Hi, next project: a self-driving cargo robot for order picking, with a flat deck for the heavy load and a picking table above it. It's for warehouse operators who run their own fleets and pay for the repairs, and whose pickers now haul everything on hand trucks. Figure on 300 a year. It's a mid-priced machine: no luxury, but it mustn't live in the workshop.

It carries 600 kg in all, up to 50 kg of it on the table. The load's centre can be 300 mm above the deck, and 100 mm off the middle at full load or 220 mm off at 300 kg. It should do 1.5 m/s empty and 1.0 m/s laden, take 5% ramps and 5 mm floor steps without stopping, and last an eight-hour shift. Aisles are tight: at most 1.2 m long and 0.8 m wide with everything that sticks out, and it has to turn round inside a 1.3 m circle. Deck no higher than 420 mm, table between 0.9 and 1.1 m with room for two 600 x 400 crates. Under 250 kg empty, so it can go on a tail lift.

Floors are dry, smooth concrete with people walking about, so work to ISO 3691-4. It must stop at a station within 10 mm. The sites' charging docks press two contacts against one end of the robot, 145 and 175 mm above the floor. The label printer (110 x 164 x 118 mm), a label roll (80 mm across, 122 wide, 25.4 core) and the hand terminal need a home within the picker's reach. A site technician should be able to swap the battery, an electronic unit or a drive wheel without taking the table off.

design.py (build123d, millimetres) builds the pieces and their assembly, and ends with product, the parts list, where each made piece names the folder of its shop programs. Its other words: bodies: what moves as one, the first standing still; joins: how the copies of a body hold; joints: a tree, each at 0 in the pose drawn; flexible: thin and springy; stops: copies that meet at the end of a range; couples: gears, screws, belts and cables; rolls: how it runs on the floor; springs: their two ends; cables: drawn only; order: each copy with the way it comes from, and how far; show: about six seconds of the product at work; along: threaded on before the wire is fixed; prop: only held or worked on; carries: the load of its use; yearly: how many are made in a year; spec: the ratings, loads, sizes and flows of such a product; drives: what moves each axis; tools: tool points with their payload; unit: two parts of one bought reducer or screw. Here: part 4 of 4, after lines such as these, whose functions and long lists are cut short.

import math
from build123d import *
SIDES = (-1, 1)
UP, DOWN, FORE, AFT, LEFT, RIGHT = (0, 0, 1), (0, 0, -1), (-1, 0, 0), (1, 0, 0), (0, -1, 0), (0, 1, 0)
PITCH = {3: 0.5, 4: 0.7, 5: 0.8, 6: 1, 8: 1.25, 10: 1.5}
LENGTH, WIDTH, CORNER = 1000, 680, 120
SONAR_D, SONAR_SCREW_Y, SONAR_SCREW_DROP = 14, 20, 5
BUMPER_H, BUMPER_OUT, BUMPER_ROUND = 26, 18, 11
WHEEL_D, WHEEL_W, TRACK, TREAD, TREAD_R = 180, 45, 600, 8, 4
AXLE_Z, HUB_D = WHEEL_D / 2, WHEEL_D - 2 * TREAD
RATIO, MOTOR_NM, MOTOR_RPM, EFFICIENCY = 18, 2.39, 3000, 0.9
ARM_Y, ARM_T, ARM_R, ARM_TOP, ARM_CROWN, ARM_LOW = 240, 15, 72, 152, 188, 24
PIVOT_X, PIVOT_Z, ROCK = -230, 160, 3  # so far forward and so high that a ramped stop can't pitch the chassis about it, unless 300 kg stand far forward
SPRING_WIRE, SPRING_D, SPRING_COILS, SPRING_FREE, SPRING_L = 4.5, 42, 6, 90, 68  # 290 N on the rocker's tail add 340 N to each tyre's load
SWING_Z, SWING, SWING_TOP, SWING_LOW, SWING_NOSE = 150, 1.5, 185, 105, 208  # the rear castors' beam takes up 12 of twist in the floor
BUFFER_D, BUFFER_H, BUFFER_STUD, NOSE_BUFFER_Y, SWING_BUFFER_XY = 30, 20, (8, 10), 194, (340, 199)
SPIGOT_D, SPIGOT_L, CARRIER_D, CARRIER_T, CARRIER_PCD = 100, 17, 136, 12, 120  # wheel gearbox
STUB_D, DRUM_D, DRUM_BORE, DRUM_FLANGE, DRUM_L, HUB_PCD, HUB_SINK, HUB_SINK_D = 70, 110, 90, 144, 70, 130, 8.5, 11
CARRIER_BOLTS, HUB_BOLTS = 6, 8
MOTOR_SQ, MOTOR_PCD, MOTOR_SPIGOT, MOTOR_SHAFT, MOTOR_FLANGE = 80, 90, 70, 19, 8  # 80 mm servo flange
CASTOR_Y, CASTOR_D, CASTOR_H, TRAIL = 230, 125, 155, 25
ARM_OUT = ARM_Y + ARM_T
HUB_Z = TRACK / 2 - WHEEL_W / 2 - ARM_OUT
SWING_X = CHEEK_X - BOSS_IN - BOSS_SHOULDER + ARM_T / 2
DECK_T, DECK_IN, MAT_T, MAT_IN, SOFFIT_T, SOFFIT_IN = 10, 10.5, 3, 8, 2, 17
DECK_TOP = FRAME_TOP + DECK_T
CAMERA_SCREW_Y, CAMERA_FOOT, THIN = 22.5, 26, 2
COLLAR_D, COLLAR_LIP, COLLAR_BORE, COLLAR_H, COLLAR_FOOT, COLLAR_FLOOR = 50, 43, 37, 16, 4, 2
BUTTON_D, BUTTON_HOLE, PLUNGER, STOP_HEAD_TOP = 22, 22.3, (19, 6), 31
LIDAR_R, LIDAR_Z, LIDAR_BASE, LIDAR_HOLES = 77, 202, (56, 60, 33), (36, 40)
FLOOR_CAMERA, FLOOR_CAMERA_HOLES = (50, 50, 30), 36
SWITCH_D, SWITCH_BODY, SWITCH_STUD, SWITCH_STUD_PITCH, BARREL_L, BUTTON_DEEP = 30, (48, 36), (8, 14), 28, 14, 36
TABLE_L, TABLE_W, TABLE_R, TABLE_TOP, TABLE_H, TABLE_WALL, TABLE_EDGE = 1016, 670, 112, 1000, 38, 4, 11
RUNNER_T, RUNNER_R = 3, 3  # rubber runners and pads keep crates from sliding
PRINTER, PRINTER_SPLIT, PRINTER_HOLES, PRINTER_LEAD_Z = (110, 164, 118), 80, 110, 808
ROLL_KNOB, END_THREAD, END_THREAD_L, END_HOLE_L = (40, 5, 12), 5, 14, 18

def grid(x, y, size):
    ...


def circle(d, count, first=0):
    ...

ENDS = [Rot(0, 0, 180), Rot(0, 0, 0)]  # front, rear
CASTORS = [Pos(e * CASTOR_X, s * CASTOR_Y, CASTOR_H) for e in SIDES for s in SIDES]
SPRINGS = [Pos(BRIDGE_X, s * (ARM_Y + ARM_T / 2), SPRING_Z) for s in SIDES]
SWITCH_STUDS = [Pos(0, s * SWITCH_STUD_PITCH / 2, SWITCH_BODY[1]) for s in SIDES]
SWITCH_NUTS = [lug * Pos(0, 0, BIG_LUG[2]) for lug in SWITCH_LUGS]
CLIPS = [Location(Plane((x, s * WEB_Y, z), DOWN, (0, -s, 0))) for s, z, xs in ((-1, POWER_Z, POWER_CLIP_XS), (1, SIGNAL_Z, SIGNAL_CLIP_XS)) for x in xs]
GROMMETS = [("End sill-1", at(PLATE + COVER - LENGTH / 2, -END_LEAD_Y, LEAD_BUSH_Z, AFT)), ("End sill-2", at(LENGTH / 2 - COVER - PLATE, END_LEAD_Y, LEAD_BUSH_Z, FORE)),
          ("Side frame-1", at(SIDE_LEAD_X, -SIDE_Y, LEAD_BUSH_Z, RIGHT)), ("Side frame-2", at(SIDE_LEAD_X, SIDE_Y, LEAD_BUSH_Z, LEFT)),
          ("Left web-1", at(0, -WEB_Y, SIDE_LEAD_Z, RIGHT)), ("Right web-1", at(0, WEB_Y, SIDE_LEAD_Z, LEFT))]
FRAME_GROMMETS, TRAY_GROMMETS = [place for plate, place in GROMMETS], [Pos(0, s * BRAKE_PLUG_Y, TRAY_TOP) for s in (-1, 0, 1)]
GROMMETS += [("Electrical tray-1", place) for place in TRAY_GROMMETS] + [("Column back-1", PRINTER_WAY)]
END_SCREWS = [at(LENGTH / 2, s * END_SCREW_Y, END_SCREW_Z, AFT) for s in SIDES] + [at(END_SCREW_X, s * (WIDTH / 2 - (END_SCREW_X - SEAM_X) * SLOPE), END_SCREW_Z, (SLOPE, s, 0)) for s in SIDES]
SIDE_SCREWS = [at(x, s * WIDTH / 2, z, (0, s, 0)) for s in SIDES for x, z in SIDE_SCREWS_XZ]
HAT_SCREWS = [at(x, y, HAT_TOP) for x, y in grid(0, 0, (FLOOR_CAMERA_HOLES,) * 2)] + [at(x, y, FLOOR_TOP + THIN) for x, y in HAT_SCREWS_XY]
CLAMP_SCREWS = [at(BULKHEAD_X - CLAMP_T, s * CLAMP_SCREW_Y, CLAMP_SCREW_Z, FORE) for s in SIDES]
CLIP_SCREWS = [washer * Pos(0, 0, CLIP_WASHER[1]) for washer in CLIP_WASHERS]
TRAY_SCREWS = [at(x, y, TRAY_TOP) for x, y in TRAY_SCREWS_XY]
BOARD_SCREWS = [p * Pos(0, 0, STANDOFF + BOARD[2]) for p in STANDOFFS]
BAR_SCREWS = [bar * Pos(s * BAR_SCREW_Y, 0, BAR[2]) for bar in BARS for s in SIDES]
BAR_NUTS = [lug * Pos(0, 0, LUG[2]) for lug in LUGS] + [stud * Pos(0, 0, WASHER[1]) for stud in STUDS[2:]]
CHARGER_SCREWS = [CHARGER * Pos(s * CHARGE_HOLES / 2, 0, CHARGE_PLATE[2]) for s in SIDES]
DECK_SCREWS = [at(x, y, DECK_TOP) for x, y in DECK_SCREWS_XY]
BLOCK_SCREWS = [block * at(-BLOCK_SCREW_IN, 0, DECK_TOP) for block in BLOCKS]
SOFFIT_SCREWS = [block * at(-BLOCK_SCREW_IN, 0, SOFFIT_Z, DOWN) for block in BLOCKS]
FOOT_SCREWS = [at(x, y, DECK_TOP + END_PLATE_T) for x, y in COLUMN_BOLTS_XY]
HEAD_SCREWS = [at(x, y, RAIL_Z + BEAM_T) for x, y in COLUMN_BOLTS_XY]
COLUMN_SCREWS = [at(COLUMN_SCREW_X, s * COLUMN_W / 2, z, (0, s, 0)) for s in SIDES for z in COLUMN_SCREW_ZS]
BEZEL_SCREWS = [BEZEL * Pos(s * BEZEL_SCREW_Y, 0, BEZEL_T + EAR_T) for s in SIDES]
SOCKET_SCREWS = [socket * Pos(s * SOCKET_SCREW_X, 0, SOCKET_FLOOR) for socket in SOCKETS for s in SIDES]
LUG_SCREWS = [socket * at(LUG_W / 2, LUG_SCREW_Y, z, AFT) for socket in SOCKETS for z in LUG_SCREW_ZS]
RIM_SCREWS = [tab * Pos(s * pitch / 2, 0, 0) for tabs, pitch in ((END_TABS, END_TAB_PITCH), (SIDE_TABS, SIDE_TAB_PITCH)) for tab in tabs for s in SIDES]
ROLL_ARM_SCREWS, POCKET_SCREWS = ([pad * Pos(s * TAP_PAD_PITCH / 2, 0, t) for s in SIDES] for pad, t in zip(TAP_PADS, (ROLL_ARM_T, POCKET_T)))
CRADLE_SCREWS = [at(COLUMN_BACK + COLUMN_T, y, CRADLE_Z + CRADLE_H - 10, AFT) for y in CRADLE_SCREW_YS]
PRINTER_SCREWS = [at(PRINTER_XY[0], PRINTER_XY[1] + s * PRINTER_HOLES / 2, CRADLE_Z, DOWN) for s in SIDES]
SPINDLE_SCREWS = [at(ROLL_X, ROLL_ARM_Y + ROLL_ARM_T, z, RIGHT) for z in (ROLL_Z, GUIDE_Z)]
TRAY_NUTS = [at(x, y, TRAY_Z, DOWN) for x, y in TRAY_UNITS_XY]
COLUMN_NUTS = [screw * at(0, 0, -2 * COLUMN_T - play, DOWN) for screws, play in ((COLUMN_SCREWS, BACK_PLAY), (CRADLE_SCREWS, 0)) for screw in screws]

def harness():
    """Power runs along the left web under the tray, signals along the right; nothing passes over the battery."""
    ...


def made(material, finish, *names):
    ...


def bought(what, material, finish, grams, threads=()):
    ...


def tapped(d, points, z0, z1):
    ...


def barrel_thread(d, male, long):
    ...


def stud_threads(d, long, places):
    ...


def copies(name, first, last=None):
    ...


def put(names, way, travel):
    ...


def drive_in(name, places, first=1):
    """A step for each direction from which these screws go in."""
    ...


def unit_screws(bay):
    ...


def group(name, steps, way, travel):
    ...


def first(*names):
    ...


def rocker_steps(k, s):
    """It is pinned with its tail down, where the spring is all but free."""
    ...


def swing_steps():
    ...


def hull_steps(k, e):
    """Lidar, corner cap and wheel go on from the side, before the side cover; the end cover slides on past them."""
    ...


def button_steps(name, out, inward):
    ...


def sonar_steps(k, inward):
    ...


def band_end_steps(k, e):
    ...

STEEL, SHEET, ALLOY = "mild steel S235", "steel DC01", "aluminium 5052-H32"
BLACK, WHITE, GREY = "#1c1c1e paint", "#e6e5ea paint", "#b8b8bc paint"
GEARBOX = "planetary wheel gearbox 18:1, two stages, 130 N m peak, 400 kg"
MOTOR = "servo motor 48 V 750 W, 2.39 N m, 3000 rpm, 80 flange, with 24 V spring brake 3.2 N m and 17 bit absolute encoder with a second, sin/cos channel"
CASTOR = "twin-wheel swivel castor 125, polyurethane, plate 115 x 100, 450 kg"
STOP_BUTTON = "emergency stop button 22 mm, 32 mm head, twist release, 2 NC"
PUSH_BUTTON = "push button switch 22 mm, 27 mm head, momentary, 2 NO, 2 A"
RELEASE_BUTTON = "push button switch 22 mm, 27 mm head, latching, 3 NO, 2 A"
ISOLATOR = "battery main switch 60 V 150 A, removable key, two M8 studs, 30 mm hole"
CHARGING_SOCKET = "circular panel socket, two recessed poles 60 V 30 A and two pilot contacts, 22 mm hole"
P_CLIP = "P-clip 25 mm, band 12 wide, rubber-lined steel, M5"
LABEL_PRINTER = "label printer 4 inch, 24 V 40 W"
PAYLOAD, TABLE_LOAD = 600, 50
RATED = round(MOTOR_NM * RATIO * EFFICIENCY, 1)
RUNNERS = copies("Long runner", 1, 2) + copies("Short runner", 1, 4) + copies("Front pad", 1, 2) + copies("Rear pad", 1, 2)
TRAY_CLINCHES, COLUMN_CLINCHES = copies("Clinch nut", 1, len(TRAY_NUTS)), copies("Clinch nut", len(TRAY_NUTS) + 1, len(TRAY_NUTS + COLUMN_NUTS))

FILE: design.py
BAND_ENDS, BAND_SIDES = ("Band end-1", "Rear band end-1"), ("Band side-1", "Right band side-1")
HANDS = list(zip((1, 2), SIDES, ("left", "right")))
CORNERS = list(zip((1, 2, 3, 4), ("front left", "front right", "rear left", "rear right"), [tuple(c.position) for c in CASTORS]))

product = {
    "name": "Autonomous mobile cargo robot, 600 kg, with picking table",
    "yearly": 300,
    "pieces": {
        **made(STEEL, BLACK, "Floor plate", "Bulkhead", "Left web", "Right web", "Side frame", "End sill", "Swing cheek", "Pivot bridge", "End beam", "Tray ledge", "Battery stop", "Castor guard", "Charger bracket",
               "Power shelf", "Rocker arm", "Pivot boss", "Castor pad", "Post", "Roll arm", "Printer cradle", "Battery clamp", "Swing beam", "Lidar arm"),
        **made(STEEL, GREY, "Rail", "Tapped pad", "Cross tube", "Side stub", "End tab", "Side tab", "Column beam", "Post beam", "Pocket arm", "Pocket hanger"),
        **made(STEEL, WHITE, "Column foot", "Column head"),
        **made(STEEL, "zinc steel", "Pin keeper"),
        **made("steel C45", "steel", "Pivot pin"),
        **made("spring steel", "steel", "Rocker spring"),
        **made("steel C45", "blackened steel", "Wheel hub"),
        **made(SHEET, WHITE, "Column", "Column back"),
        **made(STEEL, "#3c3c40 paint", "Terminal pocket"),
        **made("galvanised steel DX51D", "zinc steel", "Floor camera bracket", "Electrical tray", "Depth camera bracket"),
        **made(ALLOY, WHITE, "Side cover", "Soffit"),
        **made(STEEL, "#58585e paint", "Lidar bracket"),
        **made("aluminium 6061-T6", "aluminium", "Front deck", "Deck hatch", "Rear deck", "Column spacer"),
        **made("aluminium 6061-T6", BLACK, "Post socket"),
        **made("aluminium 6063-T6", "aluminium", "Band block"),
        **made("ABS", "#e6e5ea plastic", "Front cover", "Rear cover", "Band end", "Rear band end", "Band side", "Right band side", "Table top", "Corner cap", "Service lid"),
        **made("rubber EPDM", "#e6e5ea rubber", "Long runner", "Short runner", "Front pad", "Rear pad"),
        **made("acetal (POM)", "black plastic", "Roll spindle", "Label guide"),
        **made("acetal (POM)", "#8f6e64 plastic", "Charging insulator"),
        **made("acetal (POM)", "#e0a020 plastic", "Stop button collar"),
        **made("PA12", "#606064 plastic", "Camera bezel"),
        **made("copper", "copper", "Charging contact"),
        **made("foam", "black rubber", "End bumper", "Side bumper", "Clamp pad"),  # skinned polyurethane: it gives before the contact strip does
        **made("rubber EPDM", "black rubber", "Battery pad"),
        **made("rubber NBR", "#3e3c3c rubber", "Deck mat"),
        **made("TPU", "#707074 rubber", "Tyre"),
        **made("FR4", "green", "Distribution board"),
        "Gearbox carrier": bought(GEARBOX, "steel", "blackened steel", 2500, tapped(8, circle(CARRIER_PCD, CARRIER_BOLTS), 0, CARRIER_T) + tapped(5, circle(MOTOR_PCD, 4, 45), -SPIGOT_L, 12 - SPIGOT_L)),
        "Gearbox drum": bought(GEARBOX, "steel", "blackened steel", 2000, tapped(6, circle(HUB_PCD, HUB_BOLTS), HUB_Z, CARRIER_T + 1)),
        "Gearbox sun shaft": bought(GEARBOX, "steel", "steel", 220),
        "Wheel bearing inner ring": bought(GEARBOX, "steel", "steel", 65),
        "Wheel bearing outer ring": bought(GEARBOX, "steel", "steel", 70),
        "Gearbox lip seal": bought(GEARBOX, "rubber NBR", "black rubber", 25),
        "Motor housing": bought(MOTOR, "aluminium", "black paint", 700),
        "Motor stator": bought(MOTOR, "steel", "copper", 1100),
        "Motor rotor": bought(MOTOR, "steel", "steel", 850),
        "Motor bearing": bought(MOTOR, "steel", "steel", 70),
        "Motor brake": bought(MOTOR, "steel", "dark grey paint", 650),
        "Motor encoder": bought(MOTOR, "PC", "black plastic", 150),
        "Castor plate": bought(CASTOR, "steel", "zinc steel", 950),
        "Castor fork": bought(CASTOR, "steel", "zinc steel", 950),
        "Castor wheel": bought(CASTOR, "rubber", "black rubber", 1600),
        "Pivot bush": bought("flanged composite bush 25 x 28 x 11.5, flange 35", "mild steel strip with sintered bronze and PTFE lining", "tin-plated steel", 15),
        "Pivot shim": bought("shim ring 25 x 35 x 1, steel, DIN 988", "steel strip, cold rolled", "steel", 3.7),
        "Spring washer": bought("support washer 30 x 42 x 2.5, steel, DIN 988", "spring steel, hardened", "steel", 13),
        "Rocker buffer": bought("polyurethane buffer 30 x 20, 90 Shore A, 3 kN, with stud M8 x 10", "rubber", "black rubber", 30, stud_threads(*BUFFER_STUD, [Pos()])),
        "Battery": bought("LiFePO4 battery pack 48 V 45 Ah, 45 cells 33 x 140 of 15 Ah, 15 in series, 150 A peak, with protection board (BMS), thermistors, CAN, wake contact and two handles", "steel", "#2a4a8c paint", 22000),
        "Servo driver": bought("servo driver 24 to 60 V, 20 A, 60 A peak, CANopen, safe torque off, 24 V logic input, brake chopper", "aluminium", "dark grey paint", 600),
        "Braking resistor": bought("aluminium-housed braking resistor 4.7 ohm, 100 W", "aluminium", "aluminium", 220),
        "Converter": bought("DC-DC converter 48 V to 24 V, 10 A, potted", "aluminium", "aluminium", 450),
        "Main fuse": bought("fuse holder with bolt-down fuse 80 V 100 A", "PBT-GF30", "black plastic", 150),
        "Fuse block": bought("fuse block 80 V, five separate ways: 3 x 40 A, 30 A and 10 A", "PBT-GF30", "black plastic", 240),
        "Minus bar": bought("bus bar terminal block, six studs, 150 A", "PBT-GF30", "grey plastic", 180),
        "Contactor": bought("DC contactor 100 A, coil 24 V 6 W, with mirror contact", "PBT-GF30", "black plastic", 400),
        "Precharge relay": bought("precharge relay 60 V 10 A, coil 24 V 2 W, with a 33 ohm resistor in series", "PBT-GF30", "black plastic", 90),
        "Speaker": bought("voice warning speaker with closed back, 8 ohm, 5 W", "steel", "black paint", 160),
        "Floor camera": bought("floor code camera with ring light, USB 5 V 2 W", "aluminium", "black paint", 150, tapped(4, grid(0, 0, (FLOOR_CAMERA_HOLES,) * 2), 0, -8)),
        "Column grommet": bought("push-in cable grommet, ribbed, bore 19, for a hole 24 in plate to 18, flange 30", "rubber", "black rubber", 6),
        "Grommet": bought("push-in cable grommet, ribbed, bore 19, for a hole 24 in sheet to 5, flange 30", "rubber", "black rubber", 3),
        "P-clip band": {**bought(P_CLIP, "zinc steel", "zinc steel", 9.0), "flexible": True},
        "P-clip liner": {**bought(P_CLIP, "rubber", "black rubber", 2.5), "flexible": True},
        "Ring terminal": bought("bare ring terminal 6 mm2, M5", "copper, tinned", "tin", 2.2),
        "Switch lug": bought("bare ring terminal 16 mm2, M8", "copper, tinned", "tin", 4.5),
        "Contact sleeve": bought("round spacer M5 x 6, bore 5.3, outside 10, brass", "brass", "brass", 2.9),
        "Contact washer": bought("large washer ISO7093 M5, 15 x 1, brass", "brass", "brass", 1.3),
        "Roll knob": bought("flat knurled knob 40 x 5 with stud M5 x 12", "PA6", "black plastic", 10,
                            [{"male": True, "d": END_THREAD, "pitch": PITCH[END_THREAD], "from": [0, 0, 0], "to": [0, 0, -ROLL_KNOB[2]]}]),
        "Navigation computer": bought("fanless computer 24 V 35 W with inertial sensor, two CAN ports, Wi-Fi and a 24 V powered USB port", "aluminium", "dark grey paint", 1400),
        "Safety controller": bought("safety controller 24 V 8 W, two channels, with speed monitor, timed stop, sixteen two-channel inputs, watched reset, "
                                    "five two-pole 2 A outputs with fast demagnetisation and four two-channel signal outputs", "PC", "yellow plastic", 650),
        "Backup supply": bought("DC backup supply 24 V 4 A with LiFePO4 pack 1.5 Ah, protection board (BMS), thermistor, charger and start contact", "aluminium", "grey paint", 550),
        "Ethernet hub": bought("industrial Ethernet hub, 5 ports, 24 V 3 W", "aluminium", "#30507c paint", 250),
        "Lidar": bought("safety lidar scanner 270 degrees, PL b, protective field 4 m, 16 field sets, monitored outputs, 24 V 4 W", "PC", "black plastic", 250, tapped(4, grid(0, 0, LIDAR_HOLES), 0, 8)),
        "Depth camera": bought("depth camera 90 x 25 x 25, USB 5 V 3 W", "aluminium", "black paint", 72,
                               [{"male": False, "d": 3, "pitch": PITCH[3], "from": [0, s * CAMERA_SCREW_Y, 0], "to": [8, s * CAMERA_SCREW_Y, 0]} for s in SIDES]),
        "Sonar": bought("ultrasonic sensor 24 V 0.5 W", "ABS", "black plastic", 25, tapped(3, [(s * SONAR_SCREW_Y, -SONAR_SCREW_DROP) for s in SIDES], 0, -8)),
        "Column camera": bought("camera module, USB 5 V 1 W", "ABS", "black plastic", 25),
        "Aerial": bought("adhesive Wi-Fi antenna 100 x 20", "ABS", "black plastic", 10),
        "End contact strip": bought("safety edge contact strip 12 x 10, 860 long, 8.2 kohm, M8 plug", "rubber", "grey rubber", 90),
        "Side contact strip": bought("safety edge contact strip 12 x 10, 708 long, 8.2 kohm, M8 plug", "rubber", "grey rubber", 75),
        "Main switch": bought(ISOLATOR, "PA6", "black plastic", 150, barrel_thread(SWITCH_D, True, BARREL_L) + stud_threads(*SWITCH_STUD, SWITCH_STUDS)),
        "Main switch knob": bought(ISOLATOR, "PA6", "red plastic", 10),
        "Main switch nut": bought(ISOLATOR, "PA6", "black plastic", 4, barrel_thread(SWITCH_D, False, 4)),
        "Charging socket": bought(CHARGING_SOCKET, "PA6", "black plastic", 30, barrel_thread(BUTTON_D, True, BARREL_L)),
        "Charging socket nut": bought(CHARGING_SOCKET, "PA6", "black plastic", 2, barrel_thread(BUTTON_D, False, 4)),
        **{name: piece for button, what, colour in (("Push button", PUSH_BUTTON, "#8a7478"), ("Reset button", PUSH_BUTTON, "#2858b0"), ("Brake release button", RELEASE_BUTTON, "#a8a8ac")) for name, piece in (
            (button, bought(what, "stainless steel 304", "stainless steel", 30, barrel_thread(BUTTON_D, True, BARREL_L))),
            (f"{button} plunger", bought(what, "PC", f"{colour} plastic", 2)),
            (f"{button} nut", bought(what, "nickel brass", "nickel", 5, barrel_thread(BUTTON_D, False, 4))))},
        "Emergency stop button": bought(STOP_BUTTON, "PA6", "#e0a020 plastic", 42, barrel_thread(BUTTON_D, True, BARREL_L)),
        "Emergency stop button head": bought(STOP_BUTTON, "PA6", "#d2401c plastic", 9),
        "Emergency stop button nut": bought(STOP_BUTTON, "PA6", "grey plastic", 4, barrel_thread(BUTTON_D, False, 4)),
        "Hand terminal": bought("hand terminal with bar code reader", "PC", "#77777b plastic", 330),
        "Label printer": bought(LABEL_PRINTER, "ABS", "#222224 plastic", 1200, tapped(4, [(0, s * PRINTER_HOLES / 2) for s in SIDES], 0, 8)),
        "Printer latch": bought(LABEL_PRINTER, "ABS", "#7fb4b8 plastic", 3),
        "Label roll": {**bought("roll of labels 80 x 122 on a 25.4 core", "card", "#c4c4c8 paint", 450), "prop": True},
        "Board standoff": {"bought": "STANDOFF M3x8"},
        "Clinch nut": {"bought": "CLINCH M4"},
        "Clip washer": {"bought": "ISO7089 M5"},
        "Contact nut": {"bought": "ISO7040 M5"},
        "Lug nut": {"bought": "ISO7040 M8"},
        "Lid magnet": {"bought": "MAGNET 6x3"},
        "Bezel screw": {"bought": "TAPPING 2.9x9.5"},
        **{name: {"bought": size} for size, names in {  # every machine screw without a lock nut is bought with a nylon locking patch; listed plain
            "ISO4762 M5x10": ["Keeper screw", "Battery clamp screw", "Lidar bracket screw", "Lidar arm screw"], "ISO4762 M5x16": ["Motor screw"],
            "ISO4762 M6x16": ["Upper socket screw"], "ISO4762 M6x20": ["Socket screw"], "ISO4762 M6x45": ["Hub screw"],
            "ISO4762 M8x20": ["Foot screw"], "ISO4762 M8x25": ["Gearbox screw"], "ISO4762 M8x30": ["Head screw"], "ISO4762 M10x20": ["Castor screw"],
            "ISO7380 M3x8": ["Board screw", "Sensor screw"], "ISO7380 M4x8": ["Floor camera screw", "Unit screw", "Tray screw", "Cover screw", "Soffit screw", "Column screw", "Cradle screw", "Corner cap screw"],
            "ISO7380 M4x10": ["Lidar screw", "Camera bracket screw", "Rim screw"], "ISO7380 M5x8": ["Clip screw", "Pocket screw"], "ISO7380 M5x10": ["Roll arm screw"],
            "ISO7380 M5x12": ["Insulator screw"], "ISO7380 M5x16": ["Spindle screw"],
            "ISO10642 M4x16": ["Block screw"], "ISO10642 M5x16": ["Deck screw"], "ISO10642 M5x20": ["Contact screw"]}.items() for name in names},
        "Clamp screw": {"bought": "ISO4762 M5x20", "finish": "blackened steel"},
    },
    "bodies": {
        "chassis": ["Floor plate-1"],
        **{f"{side} rocker": [f"{name}-{k}" for name in ("Rocker arm", "Pivot boss", "Castor pad", "Gearbox carrier", "Motor housing", "Motor stator", "Motor brake", "Motor encoder", "Castor plate", "Spring washer")] + [f"Rocker buffer-{2 * k - 1}"]
           + [c for name, n in (("Pivot bush", 2), ("Wheel bearing inner ring", 2), ("Motor bearing", 2), ("Gearbox screw", 6), ("Motor screw", 4), ("Castor screw", 4)) for c in copies(name, n * (k - 1) + 1, n * k)]
           for k, s, side in HANDS},
        "swing beam": ["Swing beam-1", "Pivot boss-3", *copies("Pivot bush", 5, 6), *copies("Castor pad", 3, 4), *copies("Castor plate", 3, 4), *copies("Castor screw", 9, 16)],
        **{f"{side} wheel": [f"{name}-{k}" for name in ("Gearbox drum", "Gearbox lip seal", "Wheel hub", "Tyre")] + copies("Wheel bearing outer ring", 2 * k - 1, 2 * k) + copies("Hub screw", 8 * k - 7, 8 * k)
           for k, s, side in HANDS},
        **{f"{side} rotor": [f"Motor rotor-{k}", f"Gearbox sun shaft-{k}"] for k, s, side in HANDS},
        **{f"{corner} castor {part}": [f"Castor {part}-{k}"] for k, corner, p in CORNERS for part in ("fork", "wheel")},
    },
    "joins": [  # all welds are MAG fillets, stitched on the long seams; glue is an elastic MS polymer; neither is drawn with a thickness
        *[[a, b, "weld"] for k, s, side in HANDS for plate in [f"{side.title()} web-1"] for a, b in [
            (f"Bulkhead-{k}", "Floor plate-1"), (plate, "Floor plate-1"), (plate, "Bulkhead-1"), (plate, "Bulkhead-2"), (f"Side frame-{k}", "Floor plate-1"),
            (f"Side frame-{k}", "Bulkhead-1"), (f"Side frame-{k}", "Bulkhead-2"), (f"End sill-{k}", "Floor plate-1"), (f"End sill-{k}", "Side frame-1"), (f"End sill-{k}", "Side frame-2"),
            ("Swing cheek-1", plate), (f"Castor pad-{k + 2}", "Swing beam-1"), *[(f"Pivot bridge-{n}", c) for n in (k, k + 2) for c in (plate, f"Side frame-{k}")],
            *[(c, plate) for c in copies("End beam", 1, 3)], ("Power shelf-1", plate), (f"Tray ledge-{k}", plate), (f"Pivot boss-{k}", f"Rocker arm-{k}"), (f"Castor pad-{k}", f"Rocker arm-{k}")]],
        *[[c, "Floor plate-1", "weld"] for c in copies("Castor guard", 1, 4) + copies("Battery stop", 1, 3)],
        ["Swing cheek-1", "Floor plate-1", "weld"], ["Power shelf-1", "Swing cheek-1", "weld"], ["Pivot boss-3", "Swing beam-1", "weld"],
        ["Power shelf-1", "Bulkhead-2", "weld"], ["Charger bracket-1", "End sill-2", "weld"], ["Column foot-1", "Column-1", "weld"], ["Column head-1", "Column-1", "weld"],
        *[[c, f"Rail-{k}", "weld"] for k, s, side in HANDS
          for c in [*copies("Cross tube", 1, 5), "Column beam-1", "Post beam-1", f"Side stub-{k}", f"Side stub-{k + 2}"]],
        ["Pocket arm-1", "Rail-2", "weld"], ["Pocket hanger-1", "Pocket arm-1", "weld"], ["Tapped pad-1", "Rail-1", "weld"], ["Tapped pad-2", "Pocket hanger-1", "weld"],
        *[[f"Pivot bush-{k}", f"Pivot boss-{(k + 1) // 2}", "press"] for k in range(1, 7)],  # sold oversize for an H7 seat, drawn as fitted
        *[[c, "Electrical tray-1", "press"] for c in copies("Board standoff", 1, 4) + TRAY_CLINCHES], *[[c, "Column back-1", "press"] for c in COLUMN_CLINCHES],  # self-clinching
        *[[f"Grommet-{k}", plate, "press"] for k, (plate, place) in enumerate(GROMMETS, 1)], ["Column grommet-1", "Column foot-1", "press"],
        *[[f"Tyre-{k}", f"Wheel hub-{k}", "overmould"] for k in (1, 2)],
        *[[a, b, "glue"] for k, cover in ((1, "Front cover-1"), (2, "Rear cover-1")) for a, b in [
            (f"End bumper-{k}", cover), (f"Aerial-{k}", cover), (f"End contact strip-{k}", f"End bumper-{k}"), (f"Side bumper-{k}", f"Side cover-{k}"), (f"Side contact strip-{k}", f"Side bumper-{k}"),
            *[(f"Band block-{2 * k + n}", BAND_SIDES[k - 1]) for n in (5, 6, 9, 10)], *[(c, BAND_ENDS[k - 1]) for c in copies("Band block", 3 * k - 2, 3 * k)]]],
        *[["Deck mat-1", f"{plate}-1", "glue"] for plate in ("Front deck", "Deck hatch", "Rear deck")],  # a tackifier that lets go, so that the mat rolls off the hatch
        ["Battery pad-1", "Floor plate-1", "glue"], ["Clamp pad-1", "Battery clamp-1", "glue"], ["Camera bezel-1", "Column-1", "glue"],
        *[[f"Post socket-{k}", f"Post-{2 - k % 2}", "clamp"] for k in range(1, 5)],
        *[[c, "Table top-1", "glue"] for c in RUNNERS],
        *[[c, other, how] for c in copies("Lid magnet", 1, 3) for other, how in (("Service lid-1", "glue"), ("Swing cheek-1", "magnet"))],
        *[["Table top-1", c, "rests"] for c in copies("Rail", 1, 2)], ["Hand terminal-1", "Terminal pocket-1", "rests"],
    ],

    "joints": [
        *[{"name": f"{side} rocker", "type": "hinge", "on": "chassis", "moves": f"{side} rocker", "at": [PIVOT_X, s * ARM_OUT, PIVOT_Z], "axis": [0, 1, 0], "range": [-ROCK, ROCK]} for k, s, side in HANDS],
        {"name": "swing beam", "type": "hinge", "on": "chassis", "moves": "swing beam", "at": [SWING_X, 0, SWING_Z], "axis": [1, 0, 0], "range": [-SWING, SWING]},
        *[{"name": f"{side} {part}", "type": "hinge", "on": f"{side} rocker", "moves": f"{side} {part}", "at": [0, s * y, AXLE_Z], "axis": [0, -1, 0]}
          for k, s, side in HANDS for part, y in (("wheel", TRACK / 2), ("rotor", ARM_Y))],
        *[{"name": f"{corner} swivel", "type": "hinge", "on": f"{corner[6:]} rocker" if k < 3 else "swing beam", "moves": f"{corner} castor fork", "at": p, "axis": [0, 0, 1]} for k, corner, p in CORNERS],
        *[{"name": f"{corner} castor wheel", "type": "hinge", "on": f"{corner} castor fork", "moves": f"{corner} castor wheel", "at": [p[0] + TRAIL, p[1], CASTOR_D / 2], "axis": [0, -1, 0]} for k, corner, p in CORNERS],
    ],
    "stops": [{"joint": f"{side} rocker", "at": angle, "between": pair} for k, s, side in HANDS
              for angle, pair in ((ROCK, [f"Rocker buffer-{2 * k - 1}", "End beam-3"]), (-ROCK, [f"Rocker arm-{k}", f"Rocker buffer-{2 * k}"]))]
             + [{"joint": "swing beam", "at": s * SWING, "between": [f"Castor pad-{k + 2}", f"Rocker buffer-{k + 4}"]} for k, s, side in HANDS],
    "springs": [{"copy": f"Rocker spring-{k}", "from": [f"{side} rocker", list(spring.position)], "to": ["chassis", list(spring.position + Vector(0, 0, SPRING_L))]} for (k, s, side), spring in zip(HANDS, SPRINGS)],
    "couples": [{"follows": f"{side} rotor", "drive": f"{side} wheel", "ratio": -RATIO, "between": [f"Gearbox sun shaft-{k}", f"Gearbox drum-{k}"], "unit": True} for k, s, side in HANDS],
    "drives": [{"joint": f"{side} wheel", "by": [f"Motor stator-{k}", f"Motor rotor-{k}"], "rated": RATED, "peak": 3 * RATED, "speed": 6 * MOTOR_RPM / RATIO, "brake": True} for k, s, side in HANDS],
    "rolls": {"along": [-1, 0, 0], "wheels": [[f"{side} wheel", f"Tyre-{k}"] for k, s, side in HANDS] + [[f"{corner} castor wheel", f"Castor wheel-{k}"] for k, corner, p in CORNERS]},
    # Duty: 1.5 m/s empty and 1.0 m/s laden; 5 % slopes; 5 mm steps, taken without stopping. The load's centre lies at most 300 above the mat,
    # and within 100 of the deck's middle at 600 kg, within 220 at 300 kg. The tyres carry 30 % of the weight or more; stops are ramped at 1.0 m/s2 laden, 1.5 empty
    "tools": [{"on": "Deck mat-1", "at": [0, 0, DECK_TOP + MAT_T], "payload_kg": PAYLOAD}],
    "carries": [{"on": ["Deck mat-1"], "newtons": 9.81 * PAYLOAD}, {"on": ["Table top-1"], "newtons": 9.81 * TABLE_LOAD}],
    "spec": {"grams": 200000, "size": [LENGTH + 2 * (COLLAR_FLOOR + STOP_HEAD_TOP), WIDTH + 2 * BUMPER_OUT, TABLE_TOP + RUNNER_T], "volts": 48, "watts": 200, "run_hours": 8, "ip": 20},
    # Rails
    #   48 V (54.8 V full), 45 Ah: battery - 100 A fuse - main switch - drive contactor, in 16 mm2; then a 40 A fuse for each servo driver (20 A rated, 60 A peak), in 6 mm2; back by the minus bar
    #     the precharge relay bridges the drive contactor until the drivers report 44 V; from 57 V each driver's chopper turns up to 690 W into its braking resistor
    #   48 V, 30 A charge: rear contacts - charge contactor (open until docked) - 40 A fuse - main switch - battery, in 6 mm2
    #   48 V, 20 A charge by hand: charging socket - 30 A fuse - main switch - battery, in 4 mm2; it passes no contactor, and its voltage wakes a flat pack
    #     the charger's plug bridges the socket's pilot contacts: while it is in, the safety controller keeps the torque off, the brakes closed and the drive contactor open
    #   24 V, 10 A: main switch - 10 A fuse - converter - distribution board - computer, backup supply, hub and both drivers' logic, each behind its fuse
    #   24 V, 4 A: backup supply - safety controller; with the pack dead or switched off it starts from its own cells while the brake release is latched, and frees the brakes for an hour
    #   24 V safe, 5 x 2 A: each brake (0.48 A) and each coil has a cable of its own to an output of the safety controller, which switches and tests both poles and clamps at 55 V
    # Ways
    #   each motor: its driver, by the orange cable; each encoder: its driver, and by its second channel the safety controller, by the green cables
    #   both drivers: the computer's CANopen, by the violet cable; their quick-stop and their torque-off inputs: the safety controller's four signal outputs, by a grey cable each
    #   lidars, bumper strips, stop buttons, reset button, sonars, pilot loop and both mirror contacts: the safety controller. Sonars only slow the robot down
    #   lidars: the safety controller picks their protective fields by the speed and the way of travel, 1400 long at full speed; a stop takes 650 laden, 1000 empty
    #   every stop is a motor ramp that the safety controller watches (SS1); torque goes off and the brakes close at standstill, or at once if the ramp is missed;
    #     after a stop button or a bumper the drive contactor opens as well, until the reset button is pressed and let go; the drivers' logic and the encoders stay on
    #   charge contactor: closed only at standstill, with the dock's voltage seen by the board through a lead fused at its lug; no travel until its mirror contact is back and the contacts are dead
    #   brake release: two contacts to the safety controller, one to the backup supply; while it is latched, the torque is off and the brakes are free up to 0.5 m/s
    #   start button: one contact to the board, one through the board to the pack's wake contact; the board sends the pack to sleep at 5 %, or after half an hour idle off the dock
    #   lidars' scans: the hub, by the blue cables; its spare port faces the left web's window; cameras, aerials, speaker and printer: the computer; the battery's CAN: the board
    "cables": harness(),
    "order": [  # each weldment is machined and coated before anything is fitted to it, and the harness is laid as the units go in
        first("Floor plate-1"), put([*copies("Bulkhead", 1, 2), *copies("Battery stop", 1, 3)], UP, 50), put(["Left web-1", "Right web-1"], UP, 340), put("Swing cheek-1", UP, 340),
        put(["Power shelf-1", "End beam-3"], UP, 180), put(copies("End beam", 1, 2), UP, 50), put(copies("Tray ledge", 1, 2), UP, 200),
        put(["Pivot bridge-1", "Pivot bridge-3"], LEFT, 50), put(["Pivot bridge-2", "Pivot bridge-4"], RIGHT, 50),
        put("Side frame-1", LEFT, 30), put("Side frame-2", RIGHT, 30), put("End sill-1", FORE, 160), put("End sill-2", AFT, 160), put("Charger bracket-1", UP, 30), put(copies("Castor guard", 1, 4), DOWN, 30),
        *drive_in("Grommet", FRAME_GROMMETS), *[step for k, s, side in HANDS for step in rocker_steps(k, s)], *swing_steps(),
        *[put([f"P-clip band-{k}", f"P-clip liner-{k}"], Plane(clip).z_dir, 50) for k, clip in enumerate(CLIPS, 1)],
        *[{"put": [f"Clip washer-{k}"], "path": [[0, 0, -6], [0, 30 * Plane(clip).z_dir.Y, 0]]} for k, clip in enumerate(CLIPS, 1)], *drive_in("Clip screw", CLIP_SCREWS),
        *group("main switch", [first("Main switch-1", "Main switch knob-1"), put(copies("Switch lug", 1, 2), FORE, 20), *drive_in("Lug nut", SWITCH_NUTS)], FORE, 40), put("Charging socket-1", FORE, 40),
        put(["Main switch nut-1", "Charging socket nut-1"], AFT, 40), put(["Converter-1", "Speaker-1"], UP, 340), unit_screws("end"),
        put(["Main fuse-1", "Minus bar-1", "Precharge relay-1", "Fuse block-1", *copies("Contactor", 1, 2)], UP, 180), unit_screws("shelf"),
        *group("charging plate", [first("Charging insulator-1"), put(copies("Charging contact", 1, 2), AFT, 20), *drive_in("Contact screw", BAR_SCREWS), put(copies("Contact sleeve", 1, 4), FORE, 30),
                                  put(copies("Contact washer", 1, 4), FORE, 30), put(copies("Ring terminal", 1, 2), FORE, 30), *drive_in("Contact nut", BAR_NUTS)], AFT, 30),
        *drive_in("Insulator screw", CHARGER_SCREWS),
        *group("deck", [first("Front deck-1", "Rear deck-1"), put(copies("Band block", 1, 10), DOWN, 30), *drive_in("Block screw", BLOCK_SCREWS[:10]), *band_end_steps(1, -1), *band_end_steps(2, 1),
                        put("Band side-1", LEFT, 30), *group("right band side", [first("Right band side-1"), *sonar_steps(2, LEFT)], RIGHT, 30),
                        put(copies("Band block", 11, 12), RIGHT, 50), put(copies("Band block", 13, 14), LEFT, 50),
                        put("Soffit-1", DOWN, 60), *drive_in("Soffit screw", SOFFIT_SCREWS)], UP, 100),
        *drive_in("Deck screw", DECK_SCREWS[:8]),
        # all that follows goes in through the hatch or from outside, and comes out the same way
        put(copies("Servo driver", 1, 2) + copies("Braking resistor", 1, 2), UP, 350), unit_screws("middle"),
        *group("floor camera", [first("Floor camera bracket-1"), put("Floor camera-1", DOWN, 90), *drive_in("Floor camera screw", HAT_SCREWS[:4])], UP, 350), *drive_in("Floor camera screw", HAT_SCREWS[4:], 5),
        *group("tray", [first("Electrical tray-1"), put(copies("Board standoff", 1, 4) + TRAY_CLINCHES, DOWN, 20), *drive_in("Grommet", TRAY_GROMMETS, len(FRAME_GROMMETS) + 1),
                        put(["Navigation computer-1", "Safety controller-1", "Ethernet hub-1", "Backup supply-1", "Distribution board-1"], UP, 30),
                        unit_screws("tray"), *drive_in("Board screw", BOARD_SCREWS)], UP, 200), *drive_in("Tray screw", TRAY_SCREWS),
        put("Battery pad-1", UP, 350), put("Battery-1", UP, 350), *group("battery clamp", [first("Battery clamp-1"), put("Clamp pad-1", DOWN, 20)], UP, 120), *drive_in("Battery clamp screw", CLAMP_SCREWS),
        *[step for k, e, side in HANDS for step in hull_steps(k, e)], *drive_in("Cover screw", [end * p for end in ENDS for p in END_SCREWS] + SIDE_SCREWS),
        *group("service lid", [first("Service lid-1"), put(copies("Lid magnet", 1, 3), FORE, 10)], AFT, 110),
        put("Deck hatch-1", UP, 30), *drive_in("Deck screw", DECK_SCREWS[8:], 9), *drive_in("Block screw", BLOCK_SCREWS[10:], 11), put("Deck mat-1", UP, 30),
        *group("column", [first("Column-1"), put(["Column foot-1", "Column head-1"], AFT, 80), put("Column grommet-1", UP, 30), put("Camera bezel-1", UP, 140), put("Column camera-1", AFT, 50),
                          *drive_in("Bezel screw", BEZEL_SCREWS), *button_steps("Push button", FORE, AFT)], UP, 30), *drive_in("Foot screw", FOOT_SCREWS[:2]),
        *group("column back", [first("Column back-1"), *drive_in("Clinch nut", COLUMN_NUTS, len(TRAY_NUTS) + 1), put(f"Grommet-{len(GROMMETS)}", AFT, 20), *button_steps("Reset button", AFT, FORE)], AFT, 50),
        *drive_in("Column screw", COLUMN_SCREWS), *drive_in("Foot screw", FOOT_SCREWS[2:], 3), put("Column spacer-1", UP, 30),
        put("Printer cradle-1", AFT, 30), *drive_in("Cradle screw", CRADLE_SCREWS), put(["Label printer-1", "Printer latch-1"], UP, 40), *drive_in("Cradle screw", PRINTER_SCREWS, 3),
        put(copies("Post socket", 1, 2), UP, 30), *drive_in("Socket screw", SOCKET_SCREWS[:4]), put(copies("Post", 1, 2), UP, 60),
        *group("table frame", [first("Rail-1"), put([*copies("Cross tube", 1, 5), "Column beam-1", "Post beam-1", "Tapped pad-1"], RIGHT, 30), put("Rail-2", RIGHT, 30),
                               put([*copies("Side stub", 1, 4), "Pocket arm-1"], UP, 40), put("Pocket hanger-1", DOWN, 30),
                               put("Tapped pad-2", FORE, 20), put(copies("Post socket", 3, 4), DOWN, 30), *drive_in("Upper socket screw", SOCKET_SCREWS[4:])], UP, 130),
        *drive_in("Head screw", HEAD_SCREWS), *drive_in("Clamp screw", LUG_SCREWS),
        *group("roll holder", [first("Roll arm-1"), put(["Roll spindle-1", "Label guide-1"], LEFT, 20), *drive_in("Spindle screw", SPINDLE_SCREWS)], DOWN, 60), *drive_in("Roll arm screw", ROLL_ARM_SCREWS),
        put("Terminal pocket-1", FORE, 80), *drive_in("Pocket screw", POCKET_SCREWS),
        *[put([f"{tab}-{k}" for k in ks], way, 40) for tab, ks, way in (("End tab", (1, 2), FORE), ("End tab", (3, 4), AFT), ("Side tab", (1, 3), LEFT), ("Side tab", (2, 4), RIGHT))],
        *group("table top", [first("Table top-1"), put(RUNNERS, UP, 20)], UP, 50), *drive_in("Rim screw", RIM_SCREWS),
        put("Label roll-1", LEFT, 140), put("Roll knob-1", LEFT, 20), {"put": ["Hand terminal-1"], "path": [[0, 0, 55], [-60, 0, 0]]},
    ],
    "show": [
        {"move": {"roll": 1200}, "seconds": 2.5},
        {"move": {f"{corner} swivel": 180 for k, corner, p in CORNERS}, "seconds": 0.8},
        {"move": {"roll": 0}, "seconds": 2.5},
        {"move": {f"{corner} swivel": 0 for k, corner, p in CORNERS}, "seconds": 0.8},
    ],
}
